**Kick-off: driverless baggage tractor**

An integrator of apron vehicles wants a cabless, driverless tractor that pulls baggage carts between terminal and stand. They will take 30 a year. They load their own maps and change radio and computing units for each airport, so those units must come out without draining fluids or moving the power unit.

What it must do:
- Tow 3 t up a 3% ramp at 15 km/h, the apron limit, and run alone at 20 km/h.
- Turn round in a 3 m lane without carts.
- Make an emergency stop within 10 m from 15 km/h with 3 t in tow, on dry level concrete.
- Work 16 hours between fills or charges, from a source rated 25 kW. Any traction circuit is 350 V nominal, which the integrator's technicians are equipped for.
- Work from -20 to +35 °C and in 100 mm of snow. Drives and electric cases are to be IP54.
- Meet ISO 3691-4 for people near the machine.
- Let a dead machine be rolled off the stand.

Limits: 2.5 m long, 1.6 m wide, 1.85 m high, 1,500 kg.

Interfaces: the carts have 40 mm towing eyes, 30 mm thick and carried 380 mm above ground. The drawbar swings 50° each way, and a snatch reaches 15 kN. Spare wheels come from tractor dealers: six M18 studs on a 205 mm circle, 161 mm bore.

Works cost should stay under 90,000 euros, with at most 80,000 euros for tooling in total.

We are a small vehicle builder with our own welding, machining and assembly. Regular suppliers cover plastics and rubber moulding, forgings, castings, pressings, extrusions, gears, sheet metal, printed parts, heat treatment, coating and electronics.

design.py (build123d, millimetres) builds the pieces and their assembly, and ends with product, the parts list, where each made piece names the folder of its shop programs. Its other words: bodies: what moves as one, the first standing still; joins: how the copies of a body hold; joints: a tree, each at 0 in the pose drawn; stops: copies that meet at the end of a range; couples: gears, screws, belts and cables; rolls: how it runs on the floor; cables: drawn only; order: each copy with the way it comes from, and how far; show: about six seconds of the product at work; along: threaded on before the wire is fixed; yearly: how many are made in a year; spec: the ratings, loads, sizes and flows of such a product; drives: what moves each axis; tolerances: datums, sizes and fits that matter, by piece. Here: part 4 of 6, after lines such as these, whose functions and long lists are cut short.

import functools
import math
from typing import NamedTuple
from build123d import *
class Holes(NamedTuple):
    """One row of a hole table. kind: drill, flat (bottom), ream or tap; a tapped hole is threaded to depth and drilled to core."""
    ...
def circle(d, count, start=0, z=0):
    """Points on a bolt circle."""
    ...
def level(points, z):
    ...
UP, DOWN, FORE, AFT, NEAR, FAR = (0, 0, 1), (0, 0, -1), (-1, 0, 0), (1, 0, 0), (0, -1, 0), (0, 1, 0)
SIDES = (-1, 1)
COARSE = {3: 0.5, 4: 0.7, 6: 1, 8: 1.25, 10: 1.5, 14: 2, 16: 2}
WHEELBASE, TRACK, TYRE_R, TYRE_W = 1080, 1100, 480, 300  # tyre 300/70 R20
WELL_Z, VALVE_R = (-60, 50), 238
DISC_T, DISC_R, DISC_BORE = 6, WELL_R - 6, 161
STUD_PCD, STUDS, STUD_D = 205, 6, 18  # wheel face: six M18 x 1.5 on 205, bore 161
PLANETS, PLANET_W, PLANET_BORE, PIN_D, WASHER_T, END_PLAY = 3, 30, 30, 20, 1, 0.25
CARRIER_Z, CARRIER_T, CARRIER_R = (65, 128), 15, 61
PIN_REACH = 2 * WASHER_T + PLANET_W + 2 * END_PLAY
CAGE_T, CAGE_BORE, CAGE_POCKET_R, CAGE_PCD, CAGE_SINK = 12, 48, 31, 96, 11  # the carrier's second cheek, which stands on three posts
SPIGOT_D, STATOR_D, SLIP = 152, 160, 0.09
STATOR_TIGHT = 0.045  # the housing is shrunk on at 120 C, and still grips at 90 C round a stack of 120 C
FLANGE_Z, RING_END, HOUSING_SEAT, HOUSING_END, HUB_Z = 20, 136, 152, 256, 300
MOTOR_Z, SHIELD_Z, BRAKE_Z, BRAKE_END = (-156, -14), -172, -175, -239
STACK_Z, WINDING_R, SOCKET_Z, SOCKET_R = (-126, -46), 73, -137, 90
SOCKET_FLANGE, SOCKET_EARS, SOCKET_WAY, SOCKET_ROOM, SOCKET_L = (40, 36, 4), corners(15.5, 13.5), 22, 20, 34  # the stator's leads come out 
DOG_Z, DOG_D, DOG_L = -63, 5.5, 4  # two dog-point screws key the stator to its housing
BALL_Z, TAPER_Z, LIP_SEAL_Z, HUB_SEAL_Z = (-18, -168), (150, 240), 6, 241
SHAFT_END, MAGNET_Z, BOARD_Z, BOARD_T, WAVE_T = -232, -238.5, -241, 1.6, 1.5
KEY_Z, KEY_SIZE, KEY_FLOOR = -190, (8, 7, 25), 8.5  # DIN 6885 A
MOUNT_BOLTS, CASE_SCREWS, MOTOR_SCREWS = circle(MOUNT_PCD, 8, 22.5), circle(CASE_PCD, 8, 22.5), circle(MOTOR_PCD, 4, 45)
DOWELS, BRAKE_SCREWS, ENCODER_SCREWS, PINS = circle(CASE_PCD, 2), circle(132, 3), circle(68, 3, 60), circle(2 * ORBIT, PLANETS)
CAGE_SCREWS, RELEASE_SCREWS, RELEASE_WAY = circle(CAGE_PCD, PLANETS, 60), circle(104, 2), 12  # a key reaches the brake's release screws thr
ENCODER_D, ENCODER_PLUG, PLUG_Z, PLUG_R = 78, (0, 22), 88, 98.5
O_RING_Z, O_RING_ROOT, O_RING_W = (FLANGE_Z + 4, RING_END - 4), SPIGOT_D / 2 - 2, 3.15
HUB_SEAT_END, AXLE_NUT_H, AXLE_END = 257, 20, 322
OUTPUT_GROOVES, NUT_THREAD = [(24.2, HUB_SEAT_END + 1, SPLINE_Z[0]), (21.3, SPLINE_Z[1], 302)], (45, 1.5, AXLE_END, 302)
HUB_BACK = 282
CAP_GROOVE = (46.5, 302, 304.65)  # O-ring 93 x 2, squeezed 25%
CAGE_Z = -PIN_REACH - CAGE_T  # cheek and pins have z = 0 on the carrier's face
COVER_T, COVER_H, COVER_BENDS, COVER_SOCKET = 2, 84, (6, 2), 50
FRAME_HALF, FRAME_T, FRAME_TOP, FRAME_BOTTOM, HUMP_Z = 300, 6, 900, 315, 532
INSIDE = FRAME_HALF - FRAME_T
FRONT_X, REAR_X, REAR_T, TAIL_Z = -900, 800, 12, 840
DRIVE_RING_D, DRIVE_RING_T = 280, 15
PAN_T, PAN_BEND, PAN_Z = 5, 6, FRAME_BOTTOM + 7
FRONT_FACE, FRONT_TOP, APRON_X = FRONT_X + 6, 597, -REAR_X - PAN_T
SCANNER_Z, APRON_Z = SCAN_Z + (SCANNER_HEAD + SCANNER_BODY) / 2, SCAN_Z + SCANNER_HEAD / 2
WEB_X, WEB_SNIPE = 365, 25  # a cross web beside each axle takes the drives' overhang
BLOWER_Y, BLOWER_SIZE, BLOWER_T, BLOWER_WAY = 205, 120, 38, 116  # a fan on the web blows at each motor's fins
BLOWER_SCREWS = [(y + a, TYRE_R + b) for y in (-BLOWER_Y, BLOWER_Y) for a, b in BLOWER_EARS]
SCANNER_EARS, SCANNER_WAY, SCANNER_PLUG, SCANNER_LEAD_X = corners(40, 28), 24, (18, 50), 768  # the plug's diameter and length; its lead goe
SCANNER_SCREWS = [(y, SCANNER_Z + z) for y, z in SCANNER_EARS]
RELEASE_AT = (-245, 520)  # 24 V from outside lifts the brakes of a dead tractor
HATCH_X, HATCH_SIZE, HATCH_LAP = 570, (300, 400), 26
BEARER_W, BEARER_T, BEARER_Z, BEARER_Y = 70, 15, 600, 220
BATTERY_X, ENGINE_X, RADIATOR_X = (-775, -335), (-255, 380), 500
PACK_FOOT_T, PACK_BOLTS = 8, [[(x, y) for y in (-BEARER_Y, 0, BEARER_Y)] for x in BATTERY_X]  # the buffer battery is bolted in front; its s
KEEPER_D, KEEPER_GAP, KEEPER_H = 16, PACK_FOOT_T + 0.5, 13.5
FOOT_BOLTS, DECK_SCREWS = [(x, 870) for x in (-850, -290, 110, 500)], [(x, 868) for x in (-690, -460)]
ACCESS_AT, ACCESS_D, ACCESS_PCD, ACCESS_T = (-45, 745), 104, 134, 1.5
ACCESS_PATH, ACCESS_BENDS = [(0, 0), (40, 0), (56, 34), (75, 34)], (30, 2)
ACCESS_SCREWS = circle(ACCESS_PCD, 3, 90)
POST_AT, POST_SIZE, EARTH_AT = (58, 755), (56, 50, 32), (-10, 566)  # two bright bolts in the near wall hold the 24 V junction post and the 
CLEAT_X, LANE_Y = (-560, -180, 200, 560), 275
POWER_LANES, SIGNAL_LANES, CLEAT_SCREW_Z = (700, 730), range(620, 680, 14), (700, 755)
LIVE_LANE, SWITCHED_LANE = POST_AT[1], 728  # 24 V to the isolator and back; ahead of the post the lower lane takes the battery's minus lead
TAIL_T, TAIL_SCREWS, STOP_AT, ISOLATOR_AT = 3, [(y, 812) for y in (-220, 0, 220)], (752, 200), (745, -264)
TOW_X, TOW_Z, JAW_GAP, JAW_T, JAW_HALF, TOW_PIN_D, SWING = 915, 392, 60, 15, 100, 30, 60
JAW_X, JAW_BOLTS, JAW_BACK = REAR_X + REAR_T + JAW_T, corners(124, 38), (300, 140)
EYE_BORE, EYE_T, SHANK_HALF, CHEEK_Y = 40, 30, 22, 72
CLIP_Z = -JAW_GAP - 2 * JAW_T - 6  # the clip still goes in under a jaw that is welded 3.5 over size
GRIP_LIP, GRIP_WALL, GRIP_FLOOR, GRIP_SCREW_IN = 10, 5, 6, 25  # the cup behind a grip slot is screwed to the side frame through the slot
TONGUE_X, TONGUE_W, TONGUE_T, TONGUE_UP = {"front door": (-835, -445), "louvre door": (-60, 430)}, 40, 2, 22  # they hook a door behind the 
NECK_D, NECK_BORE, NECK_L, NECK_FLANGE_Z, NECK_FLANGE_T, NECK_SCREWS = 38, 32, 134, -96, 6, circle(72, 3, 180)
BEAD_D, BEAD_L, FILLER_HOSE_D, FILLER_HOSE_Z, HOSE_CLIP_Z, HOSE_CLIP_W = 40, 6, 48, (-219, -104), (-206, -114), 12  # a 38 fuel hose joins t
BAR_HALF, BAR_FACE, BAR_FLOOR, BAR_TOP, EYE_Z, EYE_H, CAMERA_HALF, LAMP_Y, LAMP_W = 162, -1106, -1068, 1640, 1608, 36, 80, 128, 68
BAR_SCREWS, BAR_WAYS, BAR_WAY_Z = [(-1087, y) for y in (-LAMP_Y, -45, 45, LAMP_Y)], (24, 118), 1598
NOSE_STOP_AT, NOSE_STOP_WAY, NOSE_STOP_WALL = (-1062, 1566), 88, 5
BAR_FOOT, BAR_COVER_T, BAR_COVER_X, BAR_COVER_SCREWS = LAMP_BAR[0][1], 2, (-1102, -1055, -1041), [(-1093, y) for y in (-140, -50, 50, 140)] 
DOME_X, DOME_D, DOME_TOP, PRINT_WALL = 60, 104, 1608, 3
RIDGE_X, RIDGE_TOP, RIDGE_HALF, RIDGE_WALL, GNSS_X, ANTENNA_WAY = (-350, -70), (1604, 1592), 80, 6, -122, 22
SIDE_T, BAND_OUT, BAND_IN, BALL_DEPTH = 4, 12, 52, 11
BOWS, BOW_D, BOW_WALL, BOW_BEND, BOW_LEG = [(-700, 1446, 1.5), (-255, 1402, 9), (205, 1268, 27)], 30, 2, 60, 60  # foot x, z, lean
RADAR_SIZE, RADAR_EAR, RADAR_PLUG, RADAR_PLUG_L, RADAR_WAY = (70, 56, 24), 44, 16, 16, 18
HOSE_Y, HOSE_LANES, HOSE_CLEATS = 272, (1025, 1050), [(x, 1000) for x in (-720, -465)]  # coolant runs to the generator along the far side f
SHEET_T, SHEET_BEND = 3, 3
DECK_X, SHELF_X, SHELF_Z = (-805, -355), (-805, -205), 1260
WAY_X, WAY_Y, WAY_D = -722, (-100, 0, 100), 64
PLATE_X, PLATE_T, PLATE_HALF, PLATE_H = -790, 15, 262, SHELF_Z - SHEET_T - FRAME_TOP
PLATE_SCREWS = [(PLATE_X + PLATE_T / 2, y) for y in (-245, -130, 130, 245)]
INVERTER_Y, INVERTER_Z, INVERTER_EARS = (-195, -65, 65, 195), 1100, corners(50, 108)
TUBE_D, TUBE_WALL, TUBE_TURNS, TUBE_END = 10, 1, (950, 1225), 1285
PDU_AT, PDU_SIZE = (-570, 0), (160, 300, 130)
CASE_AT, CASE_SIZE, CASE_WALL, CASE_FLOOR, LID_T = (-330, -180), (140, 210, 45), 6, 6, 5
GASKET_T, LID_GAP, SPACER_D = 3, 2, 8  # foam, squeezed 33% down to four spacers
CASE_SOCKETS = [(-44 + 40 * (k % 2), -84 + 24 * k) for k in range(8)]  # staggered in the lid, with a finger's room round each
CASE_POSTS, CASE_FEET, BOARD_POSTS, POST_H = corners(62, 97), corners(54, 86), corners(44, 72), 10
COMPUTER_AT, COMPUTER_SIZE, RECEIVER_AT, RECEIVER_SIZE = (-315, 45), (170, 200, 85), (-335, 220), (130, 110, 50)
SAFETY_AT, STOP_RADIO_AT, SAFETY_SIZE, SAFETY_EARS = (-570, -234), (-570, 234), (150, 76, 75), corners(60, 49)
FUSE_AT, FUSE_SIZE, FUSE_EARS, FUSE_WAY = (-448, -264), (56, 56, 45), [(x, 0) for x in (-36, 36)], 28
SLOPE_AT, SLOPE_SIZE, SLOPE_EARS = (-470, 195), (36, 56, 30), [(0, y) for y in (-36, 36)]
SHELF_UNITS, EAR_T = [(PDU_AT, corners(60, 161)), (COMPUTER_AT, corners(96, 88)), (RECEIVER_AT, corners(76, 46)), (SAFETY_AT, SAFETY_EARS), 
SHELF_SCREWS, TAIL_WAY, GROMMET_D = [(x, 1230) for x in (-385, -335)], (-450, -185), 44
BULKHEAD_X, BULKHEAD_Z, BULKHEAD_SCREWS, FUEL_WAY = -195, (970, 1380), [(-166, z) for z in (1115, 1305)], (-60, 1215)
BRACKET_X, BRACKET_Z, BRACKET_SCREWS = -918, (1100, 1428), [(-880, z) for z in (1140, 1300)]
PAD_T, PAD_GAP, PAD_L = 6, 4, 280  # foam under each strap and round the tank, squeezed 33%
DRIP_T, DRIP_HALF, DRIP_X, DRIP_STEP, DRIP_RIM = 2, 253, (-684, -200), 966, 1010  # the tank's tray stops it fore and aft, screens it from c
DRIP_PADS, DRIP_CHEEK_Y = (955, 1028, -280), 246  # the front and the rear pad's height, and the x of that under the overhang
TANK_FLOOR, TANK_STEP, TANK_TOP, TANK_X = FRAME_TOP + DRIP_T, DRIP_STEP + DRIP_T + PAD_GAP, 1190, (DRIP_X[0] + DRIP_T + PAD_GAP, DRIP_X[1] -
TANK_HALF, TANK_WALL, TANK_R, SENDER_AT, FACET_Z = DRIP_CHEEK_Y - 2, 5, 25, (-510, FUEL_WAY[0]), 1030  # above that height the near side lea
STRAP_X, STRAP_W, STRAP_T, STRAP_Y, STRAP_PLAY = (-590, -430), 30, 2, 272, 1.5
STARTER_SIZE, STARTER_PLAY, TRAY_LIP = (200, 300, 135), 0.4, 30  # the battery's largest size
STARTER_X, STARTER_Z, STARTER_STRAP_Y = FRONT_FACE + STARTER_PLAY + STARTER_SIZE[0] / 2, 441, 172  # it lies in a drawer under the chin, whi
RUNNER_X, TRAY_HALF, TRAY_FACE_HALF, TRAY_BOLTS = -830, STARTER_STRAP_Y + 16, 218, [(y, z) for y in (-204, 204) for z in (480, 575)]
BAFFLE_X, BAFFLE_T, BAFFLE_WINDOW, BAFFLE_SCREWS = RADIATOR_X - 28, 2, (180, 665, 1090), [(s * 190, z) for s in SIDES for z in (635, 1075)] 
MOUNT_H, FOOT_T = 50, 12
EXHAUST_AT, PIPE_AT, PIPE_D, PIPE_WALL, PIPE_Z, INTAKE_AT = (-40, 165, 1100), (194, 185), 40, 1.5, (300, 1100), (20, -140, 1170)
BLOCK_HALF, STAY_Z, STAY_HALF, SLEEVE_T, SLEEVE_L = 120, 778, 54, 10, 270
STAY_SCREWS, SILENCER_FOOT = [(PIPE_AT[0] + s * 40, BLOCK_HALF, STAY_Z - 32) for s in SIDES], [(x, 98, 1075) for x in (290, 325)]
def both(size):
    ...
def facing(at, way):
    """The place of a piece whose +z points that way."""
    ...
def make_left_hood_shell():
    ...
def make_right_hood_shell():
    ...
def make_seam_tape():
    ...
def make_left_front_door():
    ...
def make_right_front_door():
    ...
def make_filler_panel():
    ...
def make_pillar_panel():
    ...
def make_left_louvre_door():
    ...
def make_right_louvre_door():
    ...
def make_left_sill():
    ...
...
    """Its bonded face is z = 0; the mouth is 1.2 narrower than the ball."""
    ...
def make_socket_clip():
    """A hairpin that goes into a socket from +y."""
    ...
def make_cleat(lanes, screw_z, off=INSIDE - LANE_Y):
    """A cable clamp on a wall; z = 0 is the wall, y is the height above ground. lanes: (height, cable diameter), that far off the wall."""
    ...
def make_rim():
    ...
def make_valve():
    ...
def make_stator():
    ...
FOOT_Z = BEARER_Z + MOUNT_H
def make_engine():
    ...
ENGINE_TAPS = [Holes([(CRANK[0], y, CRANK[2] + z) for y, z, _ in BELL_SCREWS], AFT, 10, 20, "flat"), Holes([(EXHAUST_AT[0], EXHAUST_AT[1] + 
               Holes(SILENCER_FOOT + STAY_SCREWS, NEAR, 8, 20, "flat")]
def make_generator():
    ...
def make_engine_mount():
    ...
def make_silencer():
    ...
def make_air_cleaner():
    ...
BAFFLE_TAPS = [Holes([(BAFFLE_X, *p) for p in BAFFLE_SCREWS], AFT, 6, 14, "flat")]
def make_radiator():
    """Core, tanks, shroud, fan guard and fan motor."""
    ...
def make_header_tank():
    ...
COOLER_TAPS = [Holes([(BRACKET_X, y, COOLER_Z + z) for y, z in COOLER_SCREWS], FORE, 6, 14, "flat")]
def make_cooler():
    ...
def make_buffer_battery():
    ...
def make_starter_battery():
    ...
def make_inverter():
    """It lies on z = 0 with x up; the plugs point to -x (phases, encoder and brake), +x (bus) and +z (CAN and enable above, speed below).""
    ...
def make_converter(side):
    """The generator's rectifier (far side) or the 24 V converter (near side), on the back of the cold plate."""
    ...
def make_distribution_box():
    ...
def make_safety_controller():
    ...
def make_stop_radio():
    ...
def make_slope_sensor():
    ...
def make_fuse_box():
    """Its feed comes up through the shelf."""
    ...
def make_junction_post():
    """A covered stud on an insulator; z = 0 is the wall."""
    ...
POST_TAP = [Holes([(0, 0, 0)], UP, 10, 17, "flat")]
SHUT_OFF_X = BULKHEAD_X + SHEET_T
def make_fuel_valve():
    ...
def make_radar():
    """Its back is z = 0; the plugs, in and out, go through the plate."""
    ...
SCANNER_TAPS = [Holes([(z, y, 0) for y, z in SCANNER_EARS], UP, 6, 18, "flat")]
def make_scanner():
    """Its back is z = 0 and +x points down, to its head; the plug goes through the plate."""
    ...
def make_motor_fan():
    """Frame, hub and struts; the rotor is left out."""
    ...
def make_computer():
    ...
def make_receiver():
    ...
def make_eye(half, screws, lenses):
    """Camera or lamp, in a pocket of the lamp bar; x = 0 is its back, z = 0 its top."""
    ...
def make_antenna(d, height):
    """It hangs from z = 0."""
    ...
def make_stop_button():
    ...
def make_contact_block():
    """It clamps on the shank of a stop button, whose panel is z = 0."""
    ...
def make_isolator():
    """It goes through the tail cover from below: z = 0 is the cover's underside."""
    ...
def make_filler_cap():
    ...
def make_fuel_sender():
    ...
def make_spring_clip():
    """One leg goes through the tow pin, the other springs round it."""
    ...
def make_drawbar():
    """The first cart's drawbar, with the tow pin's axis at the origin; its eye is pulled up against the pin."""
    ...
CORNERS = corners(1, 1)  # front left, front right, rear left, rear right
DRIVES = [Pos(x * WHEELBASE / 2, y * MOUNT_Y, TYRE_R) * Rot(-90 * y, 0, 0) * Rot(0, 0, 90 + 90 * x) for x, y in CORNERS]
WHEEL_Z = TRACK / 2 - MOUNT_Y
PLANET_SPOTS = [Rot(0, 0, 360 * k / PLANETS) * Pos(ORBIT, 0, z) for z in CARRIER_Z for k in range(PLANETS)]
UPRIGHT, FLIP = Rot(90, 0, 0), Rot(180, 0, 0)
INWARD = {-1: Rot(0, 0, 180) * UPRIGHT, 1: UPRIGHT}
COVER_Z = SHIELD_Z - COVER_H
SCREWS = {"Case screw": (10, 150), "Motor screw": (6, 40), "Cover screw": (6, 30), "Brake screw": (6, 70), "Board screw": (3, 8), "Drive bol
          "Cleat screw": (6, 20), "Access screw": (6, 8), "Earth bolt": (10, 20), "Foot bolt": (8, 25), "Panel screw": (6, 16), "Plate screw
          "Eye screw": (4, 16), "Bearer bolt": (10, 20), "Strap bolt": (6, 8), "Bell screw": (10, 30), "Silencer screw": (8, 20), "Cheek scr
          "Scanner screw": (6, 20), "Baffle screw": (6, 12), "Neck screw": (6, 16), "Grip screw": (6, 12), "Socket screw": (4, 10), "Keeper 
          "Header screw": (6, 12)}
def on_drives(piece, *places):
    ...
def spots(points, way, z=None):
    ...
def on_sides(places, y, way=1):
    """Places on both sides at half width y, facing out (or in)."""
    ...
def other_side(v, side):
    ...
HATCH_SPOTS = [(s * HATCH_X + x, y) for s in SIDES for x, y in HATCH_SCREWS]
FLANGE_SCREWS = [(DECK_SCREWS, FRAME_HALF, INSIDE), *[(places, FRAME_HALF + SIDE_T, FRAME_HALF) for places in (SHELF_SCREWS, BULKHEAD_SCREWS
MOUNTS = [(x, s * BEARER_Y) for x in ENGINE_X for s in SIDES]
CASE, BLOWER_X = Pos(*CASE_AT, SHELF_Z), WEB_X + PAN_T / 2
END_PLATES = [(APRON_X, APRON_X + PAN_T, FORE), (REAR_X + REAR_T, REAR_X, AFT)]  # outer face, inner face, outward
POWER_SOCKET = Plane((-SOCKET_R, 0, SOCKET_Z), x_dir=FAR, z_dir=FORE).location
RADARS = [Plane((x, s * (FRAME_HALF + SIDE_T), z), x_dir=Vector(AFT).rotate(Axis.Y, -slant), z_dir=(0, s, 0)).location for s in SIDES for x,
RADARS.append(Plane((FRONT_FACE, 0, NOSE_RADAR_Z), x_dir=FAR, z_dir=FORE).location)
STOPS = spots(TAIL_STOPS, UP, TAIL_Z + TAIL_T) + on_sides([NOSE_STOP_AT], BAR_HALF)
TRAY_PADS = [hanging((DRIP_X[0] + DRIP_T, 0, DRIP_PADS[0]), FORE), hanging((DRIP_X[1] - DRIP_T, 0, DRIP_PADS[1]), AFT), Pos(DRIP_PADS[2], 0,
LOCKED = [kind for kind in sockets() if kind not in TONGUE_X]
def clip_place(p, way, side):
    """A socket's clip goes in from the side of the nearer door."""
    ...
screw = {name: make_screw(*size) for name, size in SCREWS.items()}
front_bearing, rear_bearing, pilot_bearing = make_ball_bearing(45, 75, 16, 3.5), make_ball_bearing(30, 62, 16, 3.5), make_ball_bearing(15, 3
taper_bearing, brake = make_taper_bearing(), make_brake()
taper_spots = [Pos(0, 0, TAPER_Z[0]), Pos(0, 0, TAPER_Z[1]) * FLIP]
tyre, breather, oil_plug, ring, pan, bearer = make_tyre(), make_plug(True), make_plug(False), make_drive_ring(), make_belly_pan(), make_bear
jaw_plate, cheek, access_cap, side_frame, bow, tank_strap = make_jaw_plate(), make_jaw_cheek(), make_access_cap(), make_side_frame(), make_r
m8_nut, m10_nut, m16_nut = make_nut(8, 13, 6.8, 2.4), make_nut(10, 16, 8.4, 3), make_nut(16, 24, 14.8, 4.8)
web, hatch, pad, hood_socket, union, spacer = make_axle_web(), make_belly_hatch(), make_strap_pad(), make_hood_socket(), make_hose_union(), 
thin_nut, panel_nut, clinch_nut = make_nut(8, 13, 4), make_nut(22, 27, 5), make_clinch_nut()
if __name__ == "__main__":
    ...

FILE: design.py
    power_cleat, signal_cleat = make_cleat([(z, 12) for z in POWER_LANES], CLEAT_SCREW_Z[1]), make_cleat([*zip(SIGNAL_LANES, (6, 8, 8, 6, 6)), (SWITCHED_LANE, 14), (LIVE_LANE, 14)], CLEAT_SCREW_Z[0])
    stud, socket, mount, inverter, stop_button = make_ball_stud(), make_snap_socket(), make_engine_mount(), make_inverter(), make_stop_button()
    way_grommet, hose_grommet, small_socket, lamp = make_grommet(WAY_D - 4, WAY_D, SHEET_T), make_grommet(38, GROMMET_D, SHEET_T), make_socket(16, 19, 22), make_eye(LAMP_W / 2, [0], [])
    small_grommet, sleeve, blower, scanner = make_grommet(6, 16, PAN_T), make_ring(PIPE_D, PIPE_D + 2 * SLEEVE_T, 0, SLEEVE_L), make_motor_fan(), make_scanner()
    tongue, socket_clip, keeper, tray_cheek, hose_clip, radar = make_door_tongue(), make_socket_clip(), make_pack_keeper(), make_tray_cheek(), make_hose_clip(), make_radar()
    contact_block, tapping_screw, hose_cleat = make_contact_block(), make_tapping_screw(), make_cleat([(z, 16) for z in HOSE_LANES], HOSE_CLEATS[0][1], FRAME_HALF - HOSE_Y)
    assembly = Compound(children=[
        # Frame
        Pos(0, -INSIDE) * UPRIGHT * make_left_frame_wall(),  # Left frame wall-1
        Pos(0, FRAME_HALF) * UPRIGHT * make_right_frame_wall(),  # Right frame wall-1
        *on_drives(ring, Pos(0, 0, -DRIVE_RING_T)),  # Drive ring
        *[Rot(0, 0, turn) * pan for turn in (180, 0)],  # Belly pan
        Location() * make_front_plate(),  # Front plate-1
        Location() * make_nose_plate(),  # Nose plate-1
        Plane.YZ.offset(REAR_X).location * make_rear_plate(),  # Rear plate-1
        *[Pos(x, 0, BEARER_Z) * bearer for x in (*BATTERY_X, *ENGINE_X, RADIATOR_X)],  # Bearer
        Pos(RUNNER_X, 0, TRAY_FLOOR) * bearer,  # Bearer-6
        Pos(0, 0, BEARER_Z - PAN_T) * make_front_axle_lid(),  # Front axle lid-1
        Pos(0, 0, BEARER_Z - BEARER_T - PAN_T) * make_rear_axle_lid(),  # Rear axle lid-1
        *[Plane.YZ.offset(x - PAN_T / 2).location * web for x in both(WEB_X)],  # Axle web
        *[hanging((x * BLOWER_X, y * BLOWER_Y, TYRE_R), (x, 0, 0)) * blower for x, y in CORNERS],  # Motor fan
        *[facing((s * (BLOWER_X + BLOWER_T), *p), (s, 0, 0)) * screw["Fan screw"] for s in SIDES for p in BLOWER_SCREWS],  # Fan screw
        *[Pos(x, 0, PAN_Z - SHEET_T) * hatch for x in both(HATCH_X)],  # Belly hatch
        *[at * screw["Hatch screw"] for at in spots(HATCH_SPOTS, DOWN, PAN_Z - SHEET_T)],  # Hatch screw
        *[Pos(ACCESS_AT[0], s * (FRAME_HALF + ACCESS_PATH[-1][1]), ACCESS_AT[1]) * INWARD[s] * access_cap for s in SIDES],  # Access cap
        *[at * screw["Access screw"] for at in on_sides([(ACCESS_AT[0] + x, ACCESS_AT[1] + z) for x, z, _ in ACCESS_SCREWS], FRAME_HALF + ACCESS_T)],  # Access screw
        Location() * make_tail_cover(),  # Tail cover-1
        *[facing((REAR_X + REAR_T + TAIL_T, y, z), AFT) * screw["Tail screw"] for y, z in TAIL_SCREWS],  # Tail screw
        # Hitch
        Plane.YZ.offset(JAW_X - JAW_T).location * Pos(0, TOW_Z) * make_jaw_back(),  # Jaw back-1
        *[Pos(TOW_X, 0, TOW_Z + z) * jaw_plate for z in (-JAW_GAP / 2 - JAW_T, JAW_GAP / 2)],  # Jaw plate
        *[Pos(JAW_X, y, TOW_Z) * UPRIGHT * cheek for y in (-CHEEK_Y, CHEEK_Y + JAW_T)],  # Jaw cheek
        *[facing((JAW_X, y, TOW_Z + z), AFT) * screw["Jaw bolt"] for y, z in JAW_BOLTS],  # Jaw bolt
        *[facing((REAR_X, y, TOW_Z + z), FORE) * m16_nut for y, z in JAW_BOLTS],  # Jaw nut
        Pos(TOW_X, 0, TOW_Z + JAW_GAP / 2 + JAW_T) * make_tow_pin(),  # Tow pin-1
        Pos(TOW_X, 0, TOW_Z + JAW_GAP / 2 + JAW_T + CLIP_Z) * make_spring_clip(),  # Spring clip-1
        Pos(TOW_X, 0, TOW_Z + (EYE_T - JAW_GAP) / 2) * make_drawbar(),  # Cart drawbar-1
        # Wheel motors
        *on_drives(make_drive_flange()),  # Drive flange
        *on_drives(make_motor_housing()),  # Motor housing
        *on_drives(screw["Motor screw"], *spots(MOTOR_SCREWS, UP, FLANGE_Z - 7)),  # Motor screw
        *on_drives(make_stator()),  # Stator
        *on_drives(make_dog_screw(), *[facing((0, s * (STATOR_D / 2 + STATOR_TIGHT), DOG_Z), (0, s, 0)) for s in SIDES]),  # Stator screw
        *on_drives(make_ring(55, 98.6, *STACK_Z)),  # Rotor
        *on_drives(make_motor_shaft()),  # Motor shaft
        *on_drives(front_bearing[0], Pos(0, 0, BALL_Z[0])),  # Front bearing inner ring
        *on_drives(front_bearing[1], Pos(0, 0, BALL_Z[0])),  # Front bearing outer ring
        *on_drives(rear_bearing[0], Pos(0, 0, BALL_Z[1])),  # Rear bearing inner ring
        *on_drives(rear_bearing[1], Pos(0, 0, BALL_Z[1])),  # Rear bearing outer ring
        *on_drives(make_shaft_seal(42, 62, 8), Pos(0, 0, LIP_SEAL_Z)),  # Lip seal
        *on_drives(make_end_shield()),  # End shield
        *on_drives(make_ring(55, 61, -WAVE_T, 0, 0), Pos(0, 0, BALL_Z[1])),  # Wave spring
        *on_drives(make_key(), Pos(KEY_FLOOR, 0, KEY_Z)),  # Brake key
        *on_drives(brake[0])[:2],  # Brake body
        *on_drives(brake[1])[:2],  # Brake disc
        *on_drives(brake[0])[2:],  # Rear brake body
        *on_drives(brake[1])[2:],  # Rear brake disc
        *on_drives(make_circlip()),  # Brake circlip
        *on_drives(screw["Brake screw"], *spots(BRAKE_SCREWS, DOWN, BRAKE_END + 6)),  # Brake screw
        *on_drives(make_encoder_magnet()),  # Encoder magnet
        *on_drives(make_encoder_board(), Pos(0, 0, BOARD_Z - BOARD_T)),  # Encoder board
        *on_drives(screw["Board screw"], *spots(ENCODER_SCREWS, DOWN, BOARD_Z - BOARD_T)),  # Board screw
        *on_drives(make_end_cover(), Pos(0, 0, COVER_Z)),  # End cover
        *on_drives(screw["Cover screw"], *spots(MOTOR_SCREWS, DOWN, SHIELD_Z - COVER_T)),  # Cover screw
        *on_drives(small_socket, facing((0, COVER_SOCKET, COVER_Z - COVER_T), DOWN)),  # Signal socket
        *on_drives(make_nut(16, 20, 5), Pos(0, COVER_SOCKET, COVER_Z)),  # Socket nut
        *on_drives(make_grommet(0, RELEASE_WAY, COVER_T), *spots(RELEASE_SCREWS, DOWN, COVER_Z - COVER_T)),  # Cover plug
        *on_drives(make_power_socket(), POWER_SOCKET),  # Power socket
        *on_drives(screw["Socket screw"], *[POWER_SOCKET * at for at in spots(SOCKET_EARS, UP, SOCKET_FLANGE[2])]),  # Socket screw
        # Planetary reducers
        *on_drives(make_ring_gear()),  # Ring gear
        *on_drives(make_o_ring(O_RING_ROOT, 2.5), *[Pos(0, 0, z) for z in O_RING_Z]),  # O-ring
        *on_drives(make_ring(0, 10, 0, 24), *[at for z in (FLANGE_Z, RING_END) for at in spots(DOWELS, UP, z - 12)]),  # Dowel
        *[at * facing((0, x * y * PLUG_R, PLUG_Z), (0, x * y, 0)) * breather for at, (x, y) in zip(DRIVES, CORNERS)],  # Breather
        *[at * facing((0, -x * y * PLUG_R, PLUG_Z), (0, -x * y, 0)) * oil_plug for at, (x, y) in zip(DRIVES, CORNERS)],  # Oil plug
        *on_drives(make_sun_carrier()),  # Sun carrier
        *on_drives(make_thrust_button()),  # Thrust button
        *on_drives(make_planet(), *[at * Pos(0, 0, -(PIN_REACH + PLANET_W) / 2) for at in PLANET_SPOTS]),  # Planet
        *on_drives(make_planet_pin(), *PLANET_SPOTS),  # Planet pin
        *on_drives(make_ring(PIN_D, PLANET_BORE, *both(PLANET_W / 2)), *[at * Pos(0, 0, -PIN_REACH / 2) for at in PLANET_SPOTS]),  # Needle cage
        *on_drives(make_thrust_washer(), *[at * Pos(0, 0, z) for at in PLANET_SPOTS for z in (-WASHER_T, -PIN_REACH)]),  # Thrust washer
        *on_drives(make_carrier_cheek(), *[Pos(0, 0, z) for z in CARRIER_Z]),  # Carrier cheek
        *on_drives(screw["Cheek screw"], *[at for z in CARRIER_Z for at in spots(CAGE_SCREWS, DOWN, z + CAGE_Z + CAGE_SINK)]),  # Cheek screw
        *on_drives(pilot_bearing[0], Pos(0, 0, CARRIER_Z[1])),  # Pilot bearing inner ring
        *on_drives(pilot_bearing[1], Pos(0, 0, CARRIER_Z[1])),  # Pilot bearing outer ring
        *on_drives(make_output_shaft()),  # Output shaft
        *on_drives(make_hub_housing()),  # Hub housing
        *on_drives(screw["Case screw"], *spots(CASE_SCREWS, UP, HOUSING_SEAT)),  # Case screw
        *on_drives(taper_bearing[0], *taper_spots),  # Hub bearing cone
        *on_drives(taper_bearing[1], *taper_spots),  # Hub bearing cup
        *on_drives(make_bearing_spacer()),  # Bearing spacer
        *on_drives(make_shaft_seal(80, 110, 12), Pos(0, 0, HUB_SEAL_Z)),  # Hub seal
        *on_drives(screw["Drive bolt"], *spots(MOUNT_BOLTS, UP, FLANGE_Z)),  # Drive bolt
        # Hubs and wheels
        *on_drives(make_hub()),  # Hub
        *on_drives(make_locknut(), Pos(0, 0, HUB_Z)),  # Hub locknut
        *on_drives(make_hub_cap()),  # Hub cap
        *on_drives(make_o_ring(CAP_GROOVE[0], 2), Pos(0, 0, sum(CAP_GROOVE[1:]) / 2)),  # Cap O-ring
        *on_drives(make_wheel_stud(), *spots(circle(STUD_PCD, STUDS), UP, HUB_BACK)),  # Wheel stud
        *on_drives(make_wheel_nut(), *spots(circle(STUD_PCD, STUDS), UP, HUB_Z + DISC_T)),  # Wheel nut
        *on_drives(make_wheel_disc(), Pos(0, 0, HUB_Z) * FLIP),  # Wheel disc
        *on_drives(make_rim(), Pos(0, 0, WHEEL_Z)),  # Rim
        *on_drives(make_valve(), Pos(VALVE_R, 0, WHEEL_Z + WELL_Z[1])),  # Tyre valve
        *[Pos(x * WHEELBASE / 2, y * TRACK / 2, TYRE_R) * Rot(-90, 0, 0) * tyre for x, y in CORNERS],  # Tyre
        # Power plant
        Location() * make_engine(),  # Engine-1
        Location() * make_generator(),  # Generator-1
        *[facing((x - 15, y, z), FORE) * screw["Bell screw"] for x, y, z in ENGINE_TAPS[0].at],  # Bell screw
        *[at * mount for at in spots(MOUNTS, UP, BEARER_Z)],  # Engine mount
        *[at * m10_nut for at in spots(MOUNTS, UP, FOOT_Z + FOOT_T)],  # Mount nut
        Location() * make_silencer(),  # Silencer-1
        *[at * screw["Silencer screw"] for at in spots(ENGINE_TAPS[1].at, UP, EXHAUST_AT[2] + 8)],  # Silencer screw
        *[facing((x, y + t, z), FAR) * screw["Silencer screw"] for places, t in ((SILENCER_FOOT, 8), (STAY_SCREWS, SHEET_T)) for x, y, z in places],  # Silencer screw
        Pos(*PIPE_AT) * make_exhaust_pipe(),  # Exhaust pipe-1
        Location() * make_exhaust_stay(),  # Exhaust stay-1
        *[Pos(*PIPE_AT, z) * sleeve for z in (STAY_Z + 6, STAY_Z - 9 - SLEEVE_L)],  # Pipe lagging
        Location() * make_air_cleaner(),  # Air cleaner-1
        Location() * make_radiator(),  # Radiator-1
        Location() * make_radiator_baffle(),  # Radiator baffle-1
        *[facing((BAFFLE_X - BAFFLE_T, *p), FORE) * screw["Baffle screw"] for p in BAFFLE_SCREWS],  # Baffle screw
        Location() * make_header_tank(),  # Header tank-1
        *[facing((x + SHEET_T + EAR_T, y, z), AFT) * screw["Header screw"] for x, y, z in HEADER_SCREWS],  # Header screw
        Location() * make_buffer_battery(),  # Buffer battery-1
        *[at * screw["Bearer bolt"] for at in spots(PACK_BOLTS[0] + [(RADIATOR_X, y) for y in both(BEARER_Y)], UP, BEARER_Z + PACK_FOOT_T)],  # Bearer bolt
        *[at * keeper for at in spots(PACK_BOLTS[1], UP, BEARER_Z)],  # Pack keeper
        *[at * screw["Keeper bolt"] for at in spots(PACK_BOLTS[1], UP, BEARER_Z + KEEPER_H)],  # Keeper bolt
        Location() * make_starter_battery(),  # Starter battery-1
        Location() * make_battery_tray(),  # Battery tray-1
        *[facing((TRAY_FACE, *p), FORE) * screw["Tray bolt"] for p in TRAY_BOLTS],  # Tray bolt
        Pos(STARTER_X, 0, STARTER_Z) * make_battery_strap(),  # Battery strap-1
        *[Pos(STARTER_X, y, STARTER_Z + SHEET_T) * screw["Strap bolt"] for y in both(STARTER_STRAP_Y)],  # Strap bolt
        Location() * make_tank_tray(),  # Tank tray-1
        *[Pos(0, y) * UPRIGHT * tray_cheek for y in (-DRIP_CHEEK_Y, DRIP_CHEEK_Y + DRIP_T)],  # Tray cheek
        Location() * make_drain_pipe(),  # Drain pipe-1
        Location() * make_fuel_tank(),  # Fuel tank-1
        *[Pos(x, 0, TANK_FLOOR) * tank_strap for x in STRAP_X],  # Tank strap
        *[Pos(x, 0, z + PAD_GAP) * pad for x, z in ((STARTER_X, STARTER_Z + STARTER_SIZE[2]), *[(x, TANK_TOP) for x in STRAP_X])],  # Strap pad
        *[at * pad for at in TRAY_PADS],  # Strap pad
        *[at * screw["Strap screw"] for at in spots(STRAP_SCREWS, UP, TANK_FLOOR + STRAP_T)],  # Strap screw
        Pos(*SENDER_AT, TANK_TOP) * make_fuel_sender(),  # Fuel sender-1
        Pos(*SENDER_AT, TANK_TOP) * make_grommet(44, 50, TANK_WALL),  # Tank grommet-1
        facing(TANK_MOUTH, FILLER_WAY) * make_tank_spigot(),  # Tank spigot-1
        NECK * make_ring(NECK_D, FILLER_HOSE_D, *FILLER_HOSE_Z),  # Filler hose-1
        *[NECK * Pos(0, 0, z) * Rot(0, 0, turn) * hose_clip for z, turn in zip(HOSE_CLIP_Z, (180, 0))],  # Hose clip
        Location() * make_fuel_valve(),  # Fuel valve-1
        *[facing((SHUT_OFF_X + EAR_T, *p[1:]), AFT) * screw["Valve screw"] for p in SHUT_OFF_SCREWS],  # Valve screw
        Location() * make_filler_bracket(),  # Filler bracket-1
        NECK * make_filler_neck(),  # Filler neck-1
        *[NECK * at * screw["Neck screw"] for at in spots(NECK_SCREWS, UP, NECK_FLANGE_Z + NECK_FLANGE_T)],  # Neck screw
        NECK * make_filler_cap(),  # Filler cap-1
        # Cage and shelves
        *[Pos(0, y) * UPRIGHT * side_frame for y in (-FRAME_HALF, FRAME_HALF + SIDE_T)],  # Side frame
        *[Pos(x, 0, z) * Rot(0, lean, 0) * bow for x, z, lean in BOWS],  # Roof bow
        *[at * screw["Foot bolt"] for at in on_sides(FOOT_BOLTS, FRAME_HALF + SIDE_T)],  # Foot bolt
        *[at * m8_nut for at in on_sides(FOOT_BOLTS, INSIDE, -1)],  # Foot nut
        Location() * make_deck(),  # Deck-1
        Location() * make_shelf(),  # Shelf-1
        Location() * make_heat_bulkhead(),  # Heat bulkhead-1
        Location() * make_cooler_bracket(),  # Cooler bracket-1
        *[at * screw["Panel screw"] for places, head, _ in FLANGE_SCREWS for at in on_sides(places, head)],  # Panel screw
        *[at * clinch_nut for places, _, flange in FLANGE_SCREWS for at in on_sides(places, flange - SHEET_T, -1)],  # Clinch nut
        *[at * clinch_nut for at in spots(STRAP_SCREWS, DOWN, FRAME_TOP - SHEET_T) + spots(HATCH_SPOTS, UP, PAN_Z + PAN_T) + spots(UNIT_SCREWS, DOWN, SHELF_Z - SHEET_T)],  # Clinch nut
        *[NECK * at * clinch_nut for at in spots(NECK_SCREWS, DOWN, NECK_FLANGE_Z - SHEET_T)],  # Clinch nut
        *[at * clinch_nut for at in spots(SHUT_OFF_SCREWS, FORE) + spots([(x + SHEET_T, y, z) for x, y, z in NOSE_RADAR_SCREWS], AFT) + spots(HEADER_SCREWS, FORE)],  # Clinch nut
        *[Pos(WAY_X, y, z) * way_grommet for z in (FRAME_TOP, SHELF_Z) for y in WAY_Y],  # Cable grommet
        *[at * hose_grommet for at in (facing((BULKHEAD_X, *FUEL_WAY), FORE), Pos(*TAIL_WAY, SHELF_Z))],  # Hose grommet
        *[Pos(x, 0, PAN_Z + PAN_T) * small_grommet for x in both(SCANNER_LEAD_X)],  # Small grommet
        # Power electronics and their cooling
        Location() * make_cold_plate(),  # Cold plate-1
        Pos(TUBE_X) * make_cooling_tube(),  # Cooling tube-1

        *[Pos(TUBE_X, y, TUBE_END) * union for y in INVERTER_Y[::3]],  # Hose union
        *[Plane((PLATE_X, y, INVERTER_Z), x_dir=UP, z_dir=FORE).location * inverter for y in INVERTER_Y],  # Inverter
        Location() * make_converter(1),  # Generator controller-1
        Location() * make_converter(-1),  # Converter-1
        *[facing((PLATE_X - 6, y, z), FORE) * screw["Plate screw"] for y, z in INVERTER_SCREWS],  # Plate screw
        *[facing((PLATE_X + PLATE_T + 6, y, z), AFT) * screw["Plate screw"] for y, z in CONVERTER_SCREWS],  # Plate screw
        *[at * screw["Plate screw"] for at in spots(PLATE_SCREWS, DOWN, FRAME_TOP - SHEET_T) + spots(PLATE_SCREWS, UP, SHELF_Z)],  # Plate screw
        Location() * make_cooler(),  # Cooler-1
        *[Pos(x, FRAME_HALF) * INWARD[1] * hose_cleat for x, _ in HOSE_CLEATS],  # Hose cleat
        Pos(*PDU_AT, SHELF_Z) * make_distribution_box(),  # Distribution box-1
        Pos(*FUSE_AT, SHELF_Z) * make_fuse_box(),  # Fuse box-1
        # Control and sensors
        Pos(*COMPUTER_AT, SHELF_Z) * make_computer(),  # Vision computer-1
        Pos(*RECEIVER_AT, SHELF_Z) * make_receiver(),  # Navigation unit-1
        Pos(*SAFETY_AT, SHELF_Z) * make_safety_controller(),  # Safety controller-1
        Pos(*STOP_RADIO_AT, SHELF_Z) * make_stop_radio(),  # Stop radio-1
        Pos(*SLOPE_AT, SHELF_Z) * make_slope_sensor(),  # Slope sensor-1
        *[hanging((x, 0, SCANNER_Z), way) * scanner for x, _, way in END_PLATES],  # Safety scanner
        *[facing((x, *p), -Vector(way)) * screw["Scanner screw"] for _, x, way in END_PLATES for p in SCANNER_SCREWS],  # Scanner screw
        *[at * radar for at in RADARS],  # Safety radar
        *[at * Pos(x, 0, EAR_T) * screw["Radar screw"] for at in RADARS for x in both(RADAR_EAR)],  # Radar screw
        facing((FRONT_FACE, *RELEASE_AT), FORE) * make_socket(22, 27, 26, 14),  # Release socket-1
        CASE * make_controller_case(),  # Controller case-1
        CASE * Pos(0, 0, CASE_FLOOR + POST_H) * make_controller_board(),  # Controller board-1
        *[CASE * at * screw["Board screw"] for at in spots(BOARD_POSTS, UP, CASE_FLOOR + POST_H + BOARD_T)],  # Board screw
        CASE * Pos(0, 0, CASE_SIZE[2]) * make_lid_gasket(),  # Lid gasket-1
        *[CASE * at * spacer for at in spots(CASE_POSTS, UP, CASE_SIZE[2])],  # Lid spacer
        CASE * Pos(0, 0, CASE_SIZE[2] + LID_GAP) * make_controller_lid(),  # Controller lid-1
        *[CASE * at * screw["Lid screw"] for at in spots(CASE_POSTS, UP, CASE_SIZE[2] + LID_GAP + LID_T)],  # Lid screw
        *[CASE * at * small_socket for at in spots(CASE_SOCKETS, UP, CASE_SIZE[2] + LID_GAP + LID_T)],  # Controller socket
        *[at * screw["Unit screw"] for at in spots(UNIT_SCREWS, UP, SHELF_Z + EAR_T) + spots(CASE_FOOT_SCREWS, DOWN, SHELF_Z - SHEET_T)],  # Unit screw
        *[facing((BRACKET_X + SHEET_T, y, z), AFT) * screw["Unit screw"] for _, y, z in COOLER_TAPS[0].at],  # Unit screw
        *[at * stop_button for at in STOPS],  # Stop button
        *[at * contact_block for at in STOPS],  # Contact block
        Pos(*ISOLATOR_AT, TAIL_Z) * make_isolator(),  # Battery isolator-1
        *[at * panel_nut for at in spots(TAIL_STOPS, DOWN, TAIL_Z)],  # Switch nut
        Pos(*ISOLATOR_AT, TAIL_Z + TAIL_T) * panel_nut,  # Switch nut-3
        *[hanging((NOSE_STOP_AT[0], s * (BAR_HALF - NOSE_STOP_WALL), NOSE_STOP_AT[1]), (0, -s, 0)) * panel_nut for s in SIDES],  # Switch nut
        facing((FRONT_FACE + PAN_T, *RELEASE_AT), AFT) * panel_nut,  # Switch nut-6
        facing((EARTH_AT[0], -FRAME_HALF, EARTH_AT[1]), NEAR) * screw["Earth bolt"],  # Earth bolt-1
        facing((EARTH_AT[0], -INSIDE, EARTH_AT[1]), FAR) * m10_nut,  # Earth nut-1
        Pos(POST_AT[0], -INSIDE, POST_AT[1]) * INWARD[-1] * make_junction_post(),  # Junction post-1
        facing((POST_AT[0], -FRAME_HALF, POST_AT[1]), NEAR) * screw["Post bolt"],  # Post bolt-1
        *[Pos(x, -INSIDE) * INWARD[-1] * signal_cleat for x in CLEAT_X],  # Signal cleat
        *[Pos(x, INSIDE) * INWARD[1] * power_cleat for x in CLEAT_X],  # Power cleat
        *[facing((x, s * FRAME_HALF, z), (0, s, 0)) * screw["Cleat screw"] for s, z in zip(SIDES, CLEAT_SCREW_Z) for x in CLEAT_X],  # Cleat screw
        *[facing((x, FRAME_HALF + SIDE_T, z), FAR) * screw["Cleat screw"] for x, z in HOSE_CLEATS],  # Cleat screw
        Pos(BAR_FLOOR, 0, EYE_Z + EYE_H / 2) * make_eye(CAMERA_HALF, [y for _, y in BAR_SCREWS[1:3]], both(60)),  # Stereo camera-1
        *[Pos(BAR_FLOOR, y, EYE_Z + EYE_H / 2) * lamp for y in both(LAMP_Y)],  # Warning lamp
        *[at * screw["Eye screw"] for at in spots(BAR_SCREWS, UP, BAR_TOP - 5)],  # Eye screw
        Pos(DOME_X, 0, DOME_TOP - PRINT_WALL) * make_antenna(64, 36),  # Radio antenna-1
        RIDGE_PLANE.offset(-RIDGE_WALL).location * make_antenna(60, 12),  # Satellite antenna-1
        # Hood
        Location() * make_left_hood_shell(),  # Left hood shell-1
        Location() * make_right_hood_shell(),  # Right hood shell-1
        Location() * make_seam_tape(),  # Seam tape-1
        Location() * make_left_front_door(),  # Left front door-1
        Location() * make_right_front_door(),  # Right front door-1
        Location() * make_filler_panel(),  # Filler panel-1
        Location() * make_pillar_panel(),  # Pillar panel-1
        Location() * make_left_louvre_door(),  # Left louvre door-1
        Location() * make_right_louvre_door(),  # Right louvre door-1
        Location() * make_left_sill(),  # Left sill-1
        Location() * make_right_sill(),  # Right sill-1
        Location() * make_filler_ring(),  # Filler ring-1
        Location() * make_left_front_grip(),  # Left front grip-1
        Location() * make_right_front_grip(),  # Right front grip-1
        Location() * make_left_louvre_grip(),  # Left louvre grip-1
        Location() * make_right_louvre_grip(),  # Right louvre grip-1
        *[at * screw["Grip screw"] for at in on_sides(GRIP_SCREWS, FRAME_HALF + SIDE_T + GRIP_FLOOR)],  # Grip screw
        *[hanging(other_side(p, s), other_side(way, s)) * tongue for s in SIDES for kind in TONGUE_X for p, way in tongues(kind)],  # Door tongue
        Location() * make_grille(),  # Grille-1
        Location() * make_lamp_bar(),  # Lamp bar-1
        Pos(0, 0, BAR_FOOT - BAR_COVER_T) * make_bar_cover(),  # Bar cover-1
        *[at * tapping_screw for at in spots(BAR_COVER_SCREWS, DOWN, BAR_FOOT - BAR_COVER_T)],  # Bar screw
        Pos(DOME_X) * make_roof_dome(),  # Roof dome-1
        Location() * make_antenna_cover(),  # Antenna cover-1
        *[facing(other_side(p, s), (0, s, 0)) * stud for s in SIDES for p in balls()],  # Ball stud
        *[at * thin_nut for at in on_sides([(p.X, p.Z) for p in balls()], FRAME_HALF + SIDE_T)],  # Stud nut
        *[hanging(other_side(p, s), other_side(way, s)) * hood_socket for s in SIDES for kind in sockets() for p, way in sockets()[kind] if slides_on(kind, p)],  # Hood socket
        *[hanging(other_side(p, s), other_side(way, s)) * socket for s in SIDES for kind in sockets() for p, way in sockets()[kind] if not slides_on(kind, p)],  # Snap socket
        *[clip_place(p, way, s) * socket_clip for s in SIDES for kind in LOCKED for p, way in sockets()[kind]],  # Socket clip
    ])


# ---- The product

ORANGE, BLACK, ZINC, DARK = "#ff9a0a paint", "#1b1b1d paint", "zinc steel", "dark grey paint"
S355, S235, IRON, GEAR_STEEL, ALLOY_STEEL = "structural steel S355", "mild steel S235", "ductile iron", "case-hardening steel 16MnCr5", "alloy steel 42CrMo4"
ALUMINIUM, SHEET_ALUMINIUM = "aluminium 6061-T6", "aluminium 5052-H32"
WHEEL_NAMES = ["front left", "front right", "rear left", "rear right"]
PANELS = {"shell": ("Left hood shell", "Right hood shell"), "front door": ("Left front door", "Right front door"), "pillar": ("Filler panel", "Pillar panel"),
          "louvre door": ("Left louvre door", "Right louvre door"), "sill": ("Left sill", "Right sill")}
GRIPS = {"front door": ("Left front grip", "Right front grip"), "louvre door": ("Left louvre grip", "Right louvre grip")}
MADE = [
    (S355, BLACK, ["Left frame wall", "Right frame wall", "Drive ring", "Rear plate", "Bearer", "Jaw back", "Jaw plate", "Jaw cheek", "Wheel disc", "Hub cap"]),
    (S235, BLACK, ["Belly pan", "Belly hatch", "Axle web", "Front plate", "Heat bulkhead", "Tail cover", "Side frame", "Roof bow", "Deck", "Shelf", "Cooler bracket", "Filler bracket", "Radiator baffle",
                   "Nose plate", "Tank tray", "Tray cheek", "Drain pipe", "Bar cover"]),
    (S235, ZINC, ["Tank strap", "Battery strap", "Battery tray", "Door tongue", "Pack keeper"]),
    (IRON, BLACK, ["Drive flange", "Hub housing", "Hub"]),
    (ALLOY_STEEL, "blackened steel", ["Ring gear"]),
    (ALLOY_STEEL, "steel", ["Output shaft", "Carrier cheek", "Bearing spacer"]),
    (ALLOY_STEEL, ZINC, ["Tow pin"]),
    (GEAR_STEEL, "steel", ["Sun carrier", "Planet", "Planet pin", "Motor shaft"]),
    ("phosphor bronze", "bronze", ["Thrust washer", "Thrust button"]),
    (ALUMINIUM, "aluminium", ["Motor housing", "End shield", "Cold plate", "Controller case"]),
    (ALUMINIUM, "#ffc21a paint", ["Filler neck"]),
    (SHEET_ALUMINIUM, "aluminium", ["End cover", "Controller lid"]),
    (SHEET_ALUMINIUM, BLACK, ["Access cap"]),
    ("copper", "copper", ["Cooling tube"]),
    ("stainless steel 304", "stainless steel", ["Exhaust pipe", "Exhaust stay"]),
    ("HDPE", "black plastic", ["Fuel tank"]),
    ("foam", "black foam", ["Lid gasket"]),
    ("FR4", "green plastic", ["Encoder board", "Controller board"]),
    ("ASA", "#ff9a0a plastic", [name for pair in PANELS.values() for name in pair]),
    ("ASA", "black plastic", ["Grille"]),
    (S235, BLACK, ["Front axle lid", "Rear axle lid"]),
    ("PA12", BLACK, ["Lamp bar", "Roof dome", *[name for pair in GRIPS.values() for name in pair]]),
    ("PA12", "#ffc21a paint", ["Filler ring"]),
    ("PA12", ORANGE, ["Antenna cover"]),
]


def thread(male, d, pitch, start, end):
    """A thread between two points, or two heights on the piece's axis."""
    start, end = (p if isinstance(p, tuple) else (0, 0, p) for p in (start, end))
    return {"male": male, "d": d, "pitch": pitch, "from": start, "to": end}


def tapped(table):
    return [thread(False, row.d, COARSE[row.d], tuple(p), tuple(Vector(p) + Vector(row.way) * row.depth)) for row in table for p in row.at]


def bought(name, grams, finish, material, *threads):
    return {"bought": name, "grams": grams, "finish": finish, "material": material, **({"threads": list(threads)} if threads else {})}


def eye_taps(ys):
    return tapped([Holes([(BAR_SCREWS[0][0] - BAR_FLOOR, y, 0) for y in ys], DOWN, 4, 9)])


MOTOR = "frameless permanent-magnet motor 160 x 80, 350 V, 6 kW and 19 N m rated at 3000 rpm, 50 N m peak, 3500 rpm top, with thermistor"
BRAKE, REAR_BRAKE = (f"spring-applied brake size 12 with springs for {torque} N m, 24 V 40 W, with two manual release screws" for torque in (40, 10))
pieces = {name: {"folder": name.lower().replace(" ", "_"), "material": material, "finish": finish} for material, finish, names in MADE for name in names}
# Screws in tapped holes are set with medium thread locker; the motors' metal joints get flange sealant
pieces |= {name: {"bought": f"ISO4762 M{d}x{length}", "finish": ZINC if name in ("Earth bolt", "Post bolt") else "blackened steel"} for name, (d, length) in SCREWS.items()}
pieces |= {
    "Jaw nut": {"bought": "ISO7040 M16"}, "Mount nut": {"bought": "ISO7040 M10"}, "Earth nut": {"bought": "ISO7040 M10"}, "Foot nut": {"bought": "ISO7040 M8"}, "Stud nut": {"bought": "ISO4035 M8"},
    "Bar screw": {"bought": "TAPPING 3.5x13", "finish": "blackened steel"},
    "Stator screw": bought("dog-point set screw ISO 4028 M8 x 16", 4, "blackened steel", "steel", thread(True, 8, 1.25, 0, 16 - DOG_L)),
    "Clinch nut": {"bought": "CLINCH M6"}, "Dowel": {"bought": "ISO2338 10x24"}, "O-ring": {"bought": "ORING 148x2.5", "material": "rubber NBR"}, "Cap O-ring": {"bought": "ORING 93x2", "material": "rubber NBR"},
    "Encoder magnet": bought("diametric encoder magnet 6 x 2.5 in an aluminium holder with 8 mm stem", 3, "aluminium", "aluminium"),
    "Wave spring": bought("bearing preload wave washer 55 x 61, 3 free, 200 N at 1.5", 4, "blackened steel", "spring steel"),  # drawn flat at its fitted height
    "Pilot bearing inner ring": {"bought": "BEARING 6202"}, "Pilot bearing outer ring": {"bought": "BEARING 6202"},
    "Front bearing inner ring": bought("ball bearing 6009-2RS, 45 x 75 x 16", 90, "steel", "bearing steel 100Cr6"),
    "Front bearing outer ring": bought("ball bearing 6009-2RS, 45 x 75 x 16", 160, "steel", "bearing steel 100Cr6"),
    "Rear bearing inner ring": bought("ball bearing 6206-2RS, 30 x 62 x 16", 70, "steel", "bearing steel 100Cr6"),
    "Rear bearing outer ring": bought("ball bearing 6206-2RS, 30 x 62 x 16", 130, "steel", "bearing steel 100Cr6"),
    "Hub bearing cone": bought("cone of tapered roller bearing 32012 X, 60 x 95 x 23", 400, "steel", "bearing steel 100Cr6"),
    "Hub bearing cup": bought("cup of tapered roller bearing 32012 X, 60 x 95 x 23", 190, "steel", "bearing steel 100Cr6"),
    "Needle cage": bought("needle roller bearing cage K 20 x 30 x 30", 49, "steel", "bearing steel 100Cr6"),
    "Lip seal": bought("radial shaft seal 42 x 62 x 8", 25, "black rubber", "rubber FKM"),
    "Hub seal": bought("cassette shaft seal 80 x 110 x 12", 120, "black rubber", "rubber NBR"),
    "Stator": bought(MOTOR, 9200, "copper", "electrical steel M270-35A"),
    "Rotor": bought(MOTOR, 3100, "steel", "electrical steel M270-35A"),
    "Brake body": bought(BRAKE, 4700, DARK, "steel", *tapped([Holes(level(ENCODER_SCREWS, BOARD_Z), UP, 3, 9)])),
    "Brake disc": bought(BRAKE, 420, "steel", "steel"),
    "Rear brake body": bought(REAR_BRAKE, 4700, DARK, "steel", *tapped([Holes(level(ENCODER_SCREWS, BOARD_Z), UP, 3, 9)])),
    "Rear brake disc": bought(REAR_BRAKE, 420, "steel", "steel"),
    "Brake key": bought("parallel key DIN 6885 A 8 x 7 x 25", 10, "steel", "steel C45"),
    "Brake circlip": {**bought("circlip DIN 471, 25 x 1.2", 2, "blackened steel", "spring steel"), "flexible": True},
    "Hub locknut": bought("self-locking flanged axle nut M45 x 1.5, 60 across flats, 750 N m", 260, "steel", "steel", thread(False, *NUT_THREAD[:2], 0, AXLE_NUT_H)),
    "Cover plug": bought("blind grommet for a 12 hole", 2, "black rubber", "rubber EPDM"),
    "Breather": bought("gearbox breather M12 x 1.5 with sealing ring", 30, "brass", "brass", thread(True, 12, 1.5, 0, -10)),
    "Oil plug": bought("magnetic oil plug M12 x 1.5 with sealing ring", 22, ZINC, "steel", thread(True, 12, 1.5, 0, -10)),
    "Power socket": bought("keyed, screened motor socket with sealed flange and crimp contacts, 630 V, 45 A peak, with earth pin and signal pair", 110, "nickel", "brass"),
    "Signal socket": bought("keyed, screened 12-pole socket M16 x 1.5, 2 A", 25, "nickel", "brass", thread(True, 16, 1.5, 0, -8)),
    "Controller socket": bought("keyed 4-pole panel socket M16 x 1.5, 63 V 16 A, IP67", 25, "nickel", "brass", thread(True, 16, 1.5, 0, -8)),
    "Socket nut": bought("panel locknut M16 x 1.5", 6, "nickel", "brass", thread(False, 16, 1.5, 0, 5)),
    "Wheel stud": bought("knurled wheel stud M18 x 1.5 x 48", 125, "blackened steel", "bolt steel 23MnB4", thread(True, STUD_D, 1.5, 17, 48)),
    "Wheel nut": bought("flanged wheel nut M18 x 1.5", 70, "blackened steel", "steel", thread(False, STUD_D, 1.5, 0, 20)),
    "Rim": bought("rolled rim ring W9 x 20", 15500, BLACK, S235),
    "Tyre": bought("tubeless lug tyre 300/70 R20", 38000, "#2b2a2c rubber", "rubber NR"),
    "Tyre valve": bought("snap-in tyre valve TR413", 10, "black rubber", "rubber EPDM"),
    "Spring clip": {**bought("spring cotter clip DIN 11024, 4 mm wire", 22, ZINC, "spring steel"), "flexible": True},
    "Cart drawbar": {**bought("baggage cart drawbar with 40 towing eye", 4500, "#f2df6a paint", "steel"), "prop": True},
    "Engine": bought("three-cylinder liquid-cooled diesel engine 1.5 l, 25 kW at 3000 rpm, 24 V starter and controller with energise-to-run input, SAE 5", 149000, DARK, "cast iron", *tapped(ENGINE_TAPS)),
    "Generator": bought("water-cooled permanent-magnet generator 25 kW, 350 V, SAE 5, with flexible coupling", 58000, "#35507a paint", "steel"),
    "Engine mount": bought("rubber engine mount 70 x 50, M10 studs", 380, "black rubber", "steel", thread(True, 10, 1.5, 0, -14), thread(True, 10, 1.5, MOUNT_H, MOUNT_H + 26)),
    "Silencer": bought("lagged exhaust silencer with flange, foot and sliding 40 mm outlet socket with graphite seal", 5400, "stainless steel", "stainless steel 304"),
    "Pipe lagging": bought("exhaust lagging sleeve 40 x 10 x 270, glass fibre in foil, 750 C, with a band clamp at each end", 160, "aluminium", "glass"),
    "Motor fan": bought("axial fan 120 x 120 x 38, 24 V 12 W, 300 m3/h, IP68", 380, "black plastic", "PBT-GF30"),
    "Air cleaner": bought("dry air cleaner with 44 mm outlet clamp", 1600, "black plastic", "PP-GF30"),
    "Radiator": bought("engine radiator 25 kW with fan 24 V 200 W and guard", 11000, DARK, "aluminium", *tapped(BAFFLE_TAPS)),
    "Header tank": bought("coolant header tank 1.2 l with 1 bar pressure cap, bleed and fill spigots", 650, "aluminium", "aluminium"),
    "Cooler": bought("electronics radiator 4 kW with 1 bar pressure cap, fan 24 V 80 W and pump 24 V 30 W", 6800, DARK, "aluminium", *tapped(COOLER_TAPS)),
    "Buffer battery": bought("LiFePO4 battery pack 350 V 5.6 kWh, 150 A, with BMS protection on CAN, thermistors, heater, fuse and contactor", 80000, "#8a8f96 paint", "steel"),
    "Starter battery": bought("AGM starter battery 24 V 32 Ah with terminal fuse 250 A and two-pole plug", 22000, "black plastic", "PP"),
    "Inverter": bought("traction inverter 350 V, 45 A peak, CAN, safe torque off, encoder input and repeater, terminals that loop the 24 V brake line through", 3000, "aluminium", "aluminium"),
    "Generator controller": bought("generator controller, active rectifier 350 V 75 A, CAN", 6000, "aluminium", "aluminium"),
    "Converter": bought("DC-DC converter 350 V to 24 V, 1.5 kW, fused output", 4500, "aluminium", "aluminium"),
    "Distribution box": bought("distribution box 350 V 200 A: main and branch fuses, precharge, two contactors, insulation monitor, service disconnect, CAN", 6700, "#e8641b paint", "aluminium"),
    "Safety controller": bought("two-channel safety controller 24 V 5 W, PL d, CAN, four speed inputs, with force-guided relays in series for torque off, contactors, engine run and a 10 A brake line", 900, "#f2c200 plastic", "PC-ABS"),
    "Stop radio": bought("two-channel safety radio stop receiver 24 V 3 W, PL d, with aerial", 600, "grey plastic", "PC-ABS"),
    "Slope sensor": bought("two-channel gyro-steadied safety slope sensor 24 V 1 W, PL d, IP67, that loops the radars' line through", 120, "black plastic", "PBT-GF30"),
    "Safety scanner": bought("outdoor safety laser scanner, 4 m protective field, 24 V 7 W, PL d, IP67", 1150, BLACK, "aluminium", *tapped(SCANNER_TAPS)),
    "Safety radar": bought("60 GHz safety radar sensor, 120 x 120 degrees, 9 m protective field, 24 V 3 W, PL d, IP67", 200, "black plastic", "PBT-GF30"),
    "Fuse box": bought("fuse box 24 V with feed stud and two electronically fused 16 A outlets", 180, "black plastic", "PA6"),
    "Junction post": bought("covered two-pole junction post 24 V 250 A with M10 foot", 160, "red plastic", "PA6", *tapped(POST_TAP)),
    "Fuel valve": bought("diesel shut-off solenoid valve, normally closed, 24 V 8 W, 8 mm spigots", 380, "brass", "brass"),
    "Release socket": bought("capped 2-pole panel socket M22 x 1.5, 24 V 16 A, IP67", 70, "nickel", "brass", thread(True, 22, 1.5, 0, -14)),
    "Vision computer": bought("fanless vision computer 100 TOPS, 24 V 40 W", 3000, "black paint", "aluminium"),
    "Navigation unit": bought("RTK satellite receiver with inertial sensor, LTE, Wi-Fi and UHF radio, 24 V 8 W", 700, "grey plastic", "PC-ABS"),
    "Stereo camera": bought("colour stereo camera, 120 mm base, IP67, 12 V 4 W", 350, "black paint", "aluminium", *eye_taps([y for _, y in BAR_SCREWS[1:3]])),
    "Warning lamp": bought("LED warning lamp with sounder, 24 V 8 W", 110, "#8c1410 plastic", "PC", *eye_taps([0])),
    "Radio antenna": bought("LTE, Wi-Fi and UHF antenna", 90, "black plastic", "ABS"),
    "Satellite antenna": bought("dual-band satellite patch antenna", 80, "grey plastic", "ABS"),
    "Stop button": bought("emergency stop button 22 mm, latching operator", 40, "red plastic", "PA6", thread(True, 22, 1.5, 0, -14)),
    "Contact block": bought("clamp-on contact block for a 22 mm operator, two break contacts, 24 V 3 A, IP65", 40, "grey plastic", "PA6"),
    "Battery isolator": bought("lockable single-pole battery isolator switch 24 V 250 A", 320, DARK, "PA6", thread(True, 22, 1.5, 0, 16)),
    "Switch nut": bought("panel nut M22 x 1.5", 8, "nickel", "brass", thread(False, 22, 1.5, 0, 5)),
    "Filler cap": bought("unvented fuel cap M48 x 2 with seal", 120, "#ffd21e plastic", "PA6", thread(True, 48, 2, 0, -20)),
    "Fuel sender": bought("push-in tank unit with pick-up, return, level sender and roll-over vent valve", 220, "black plastic", "acetal (POM)"),
    "Tank grommet": bought("fuel tank grommet 44 x 50", 12, "black rubber", "rubber NBR"),
    "Tank spigot": bought("spin-weld tank spigot for a 38 hose", 28, "black plastic", "HDPE"),
    "Filler hose": bought("fuel filler hose 38 x 48 x 115, SAE J30 R6", 100, "black rubber", "rubber NBR"),
    "Hose clip": bought("worm-drive hose clip DIN 3017, 40 to 60 x 12", 24, "stainless steel", "stainless steel 304"),
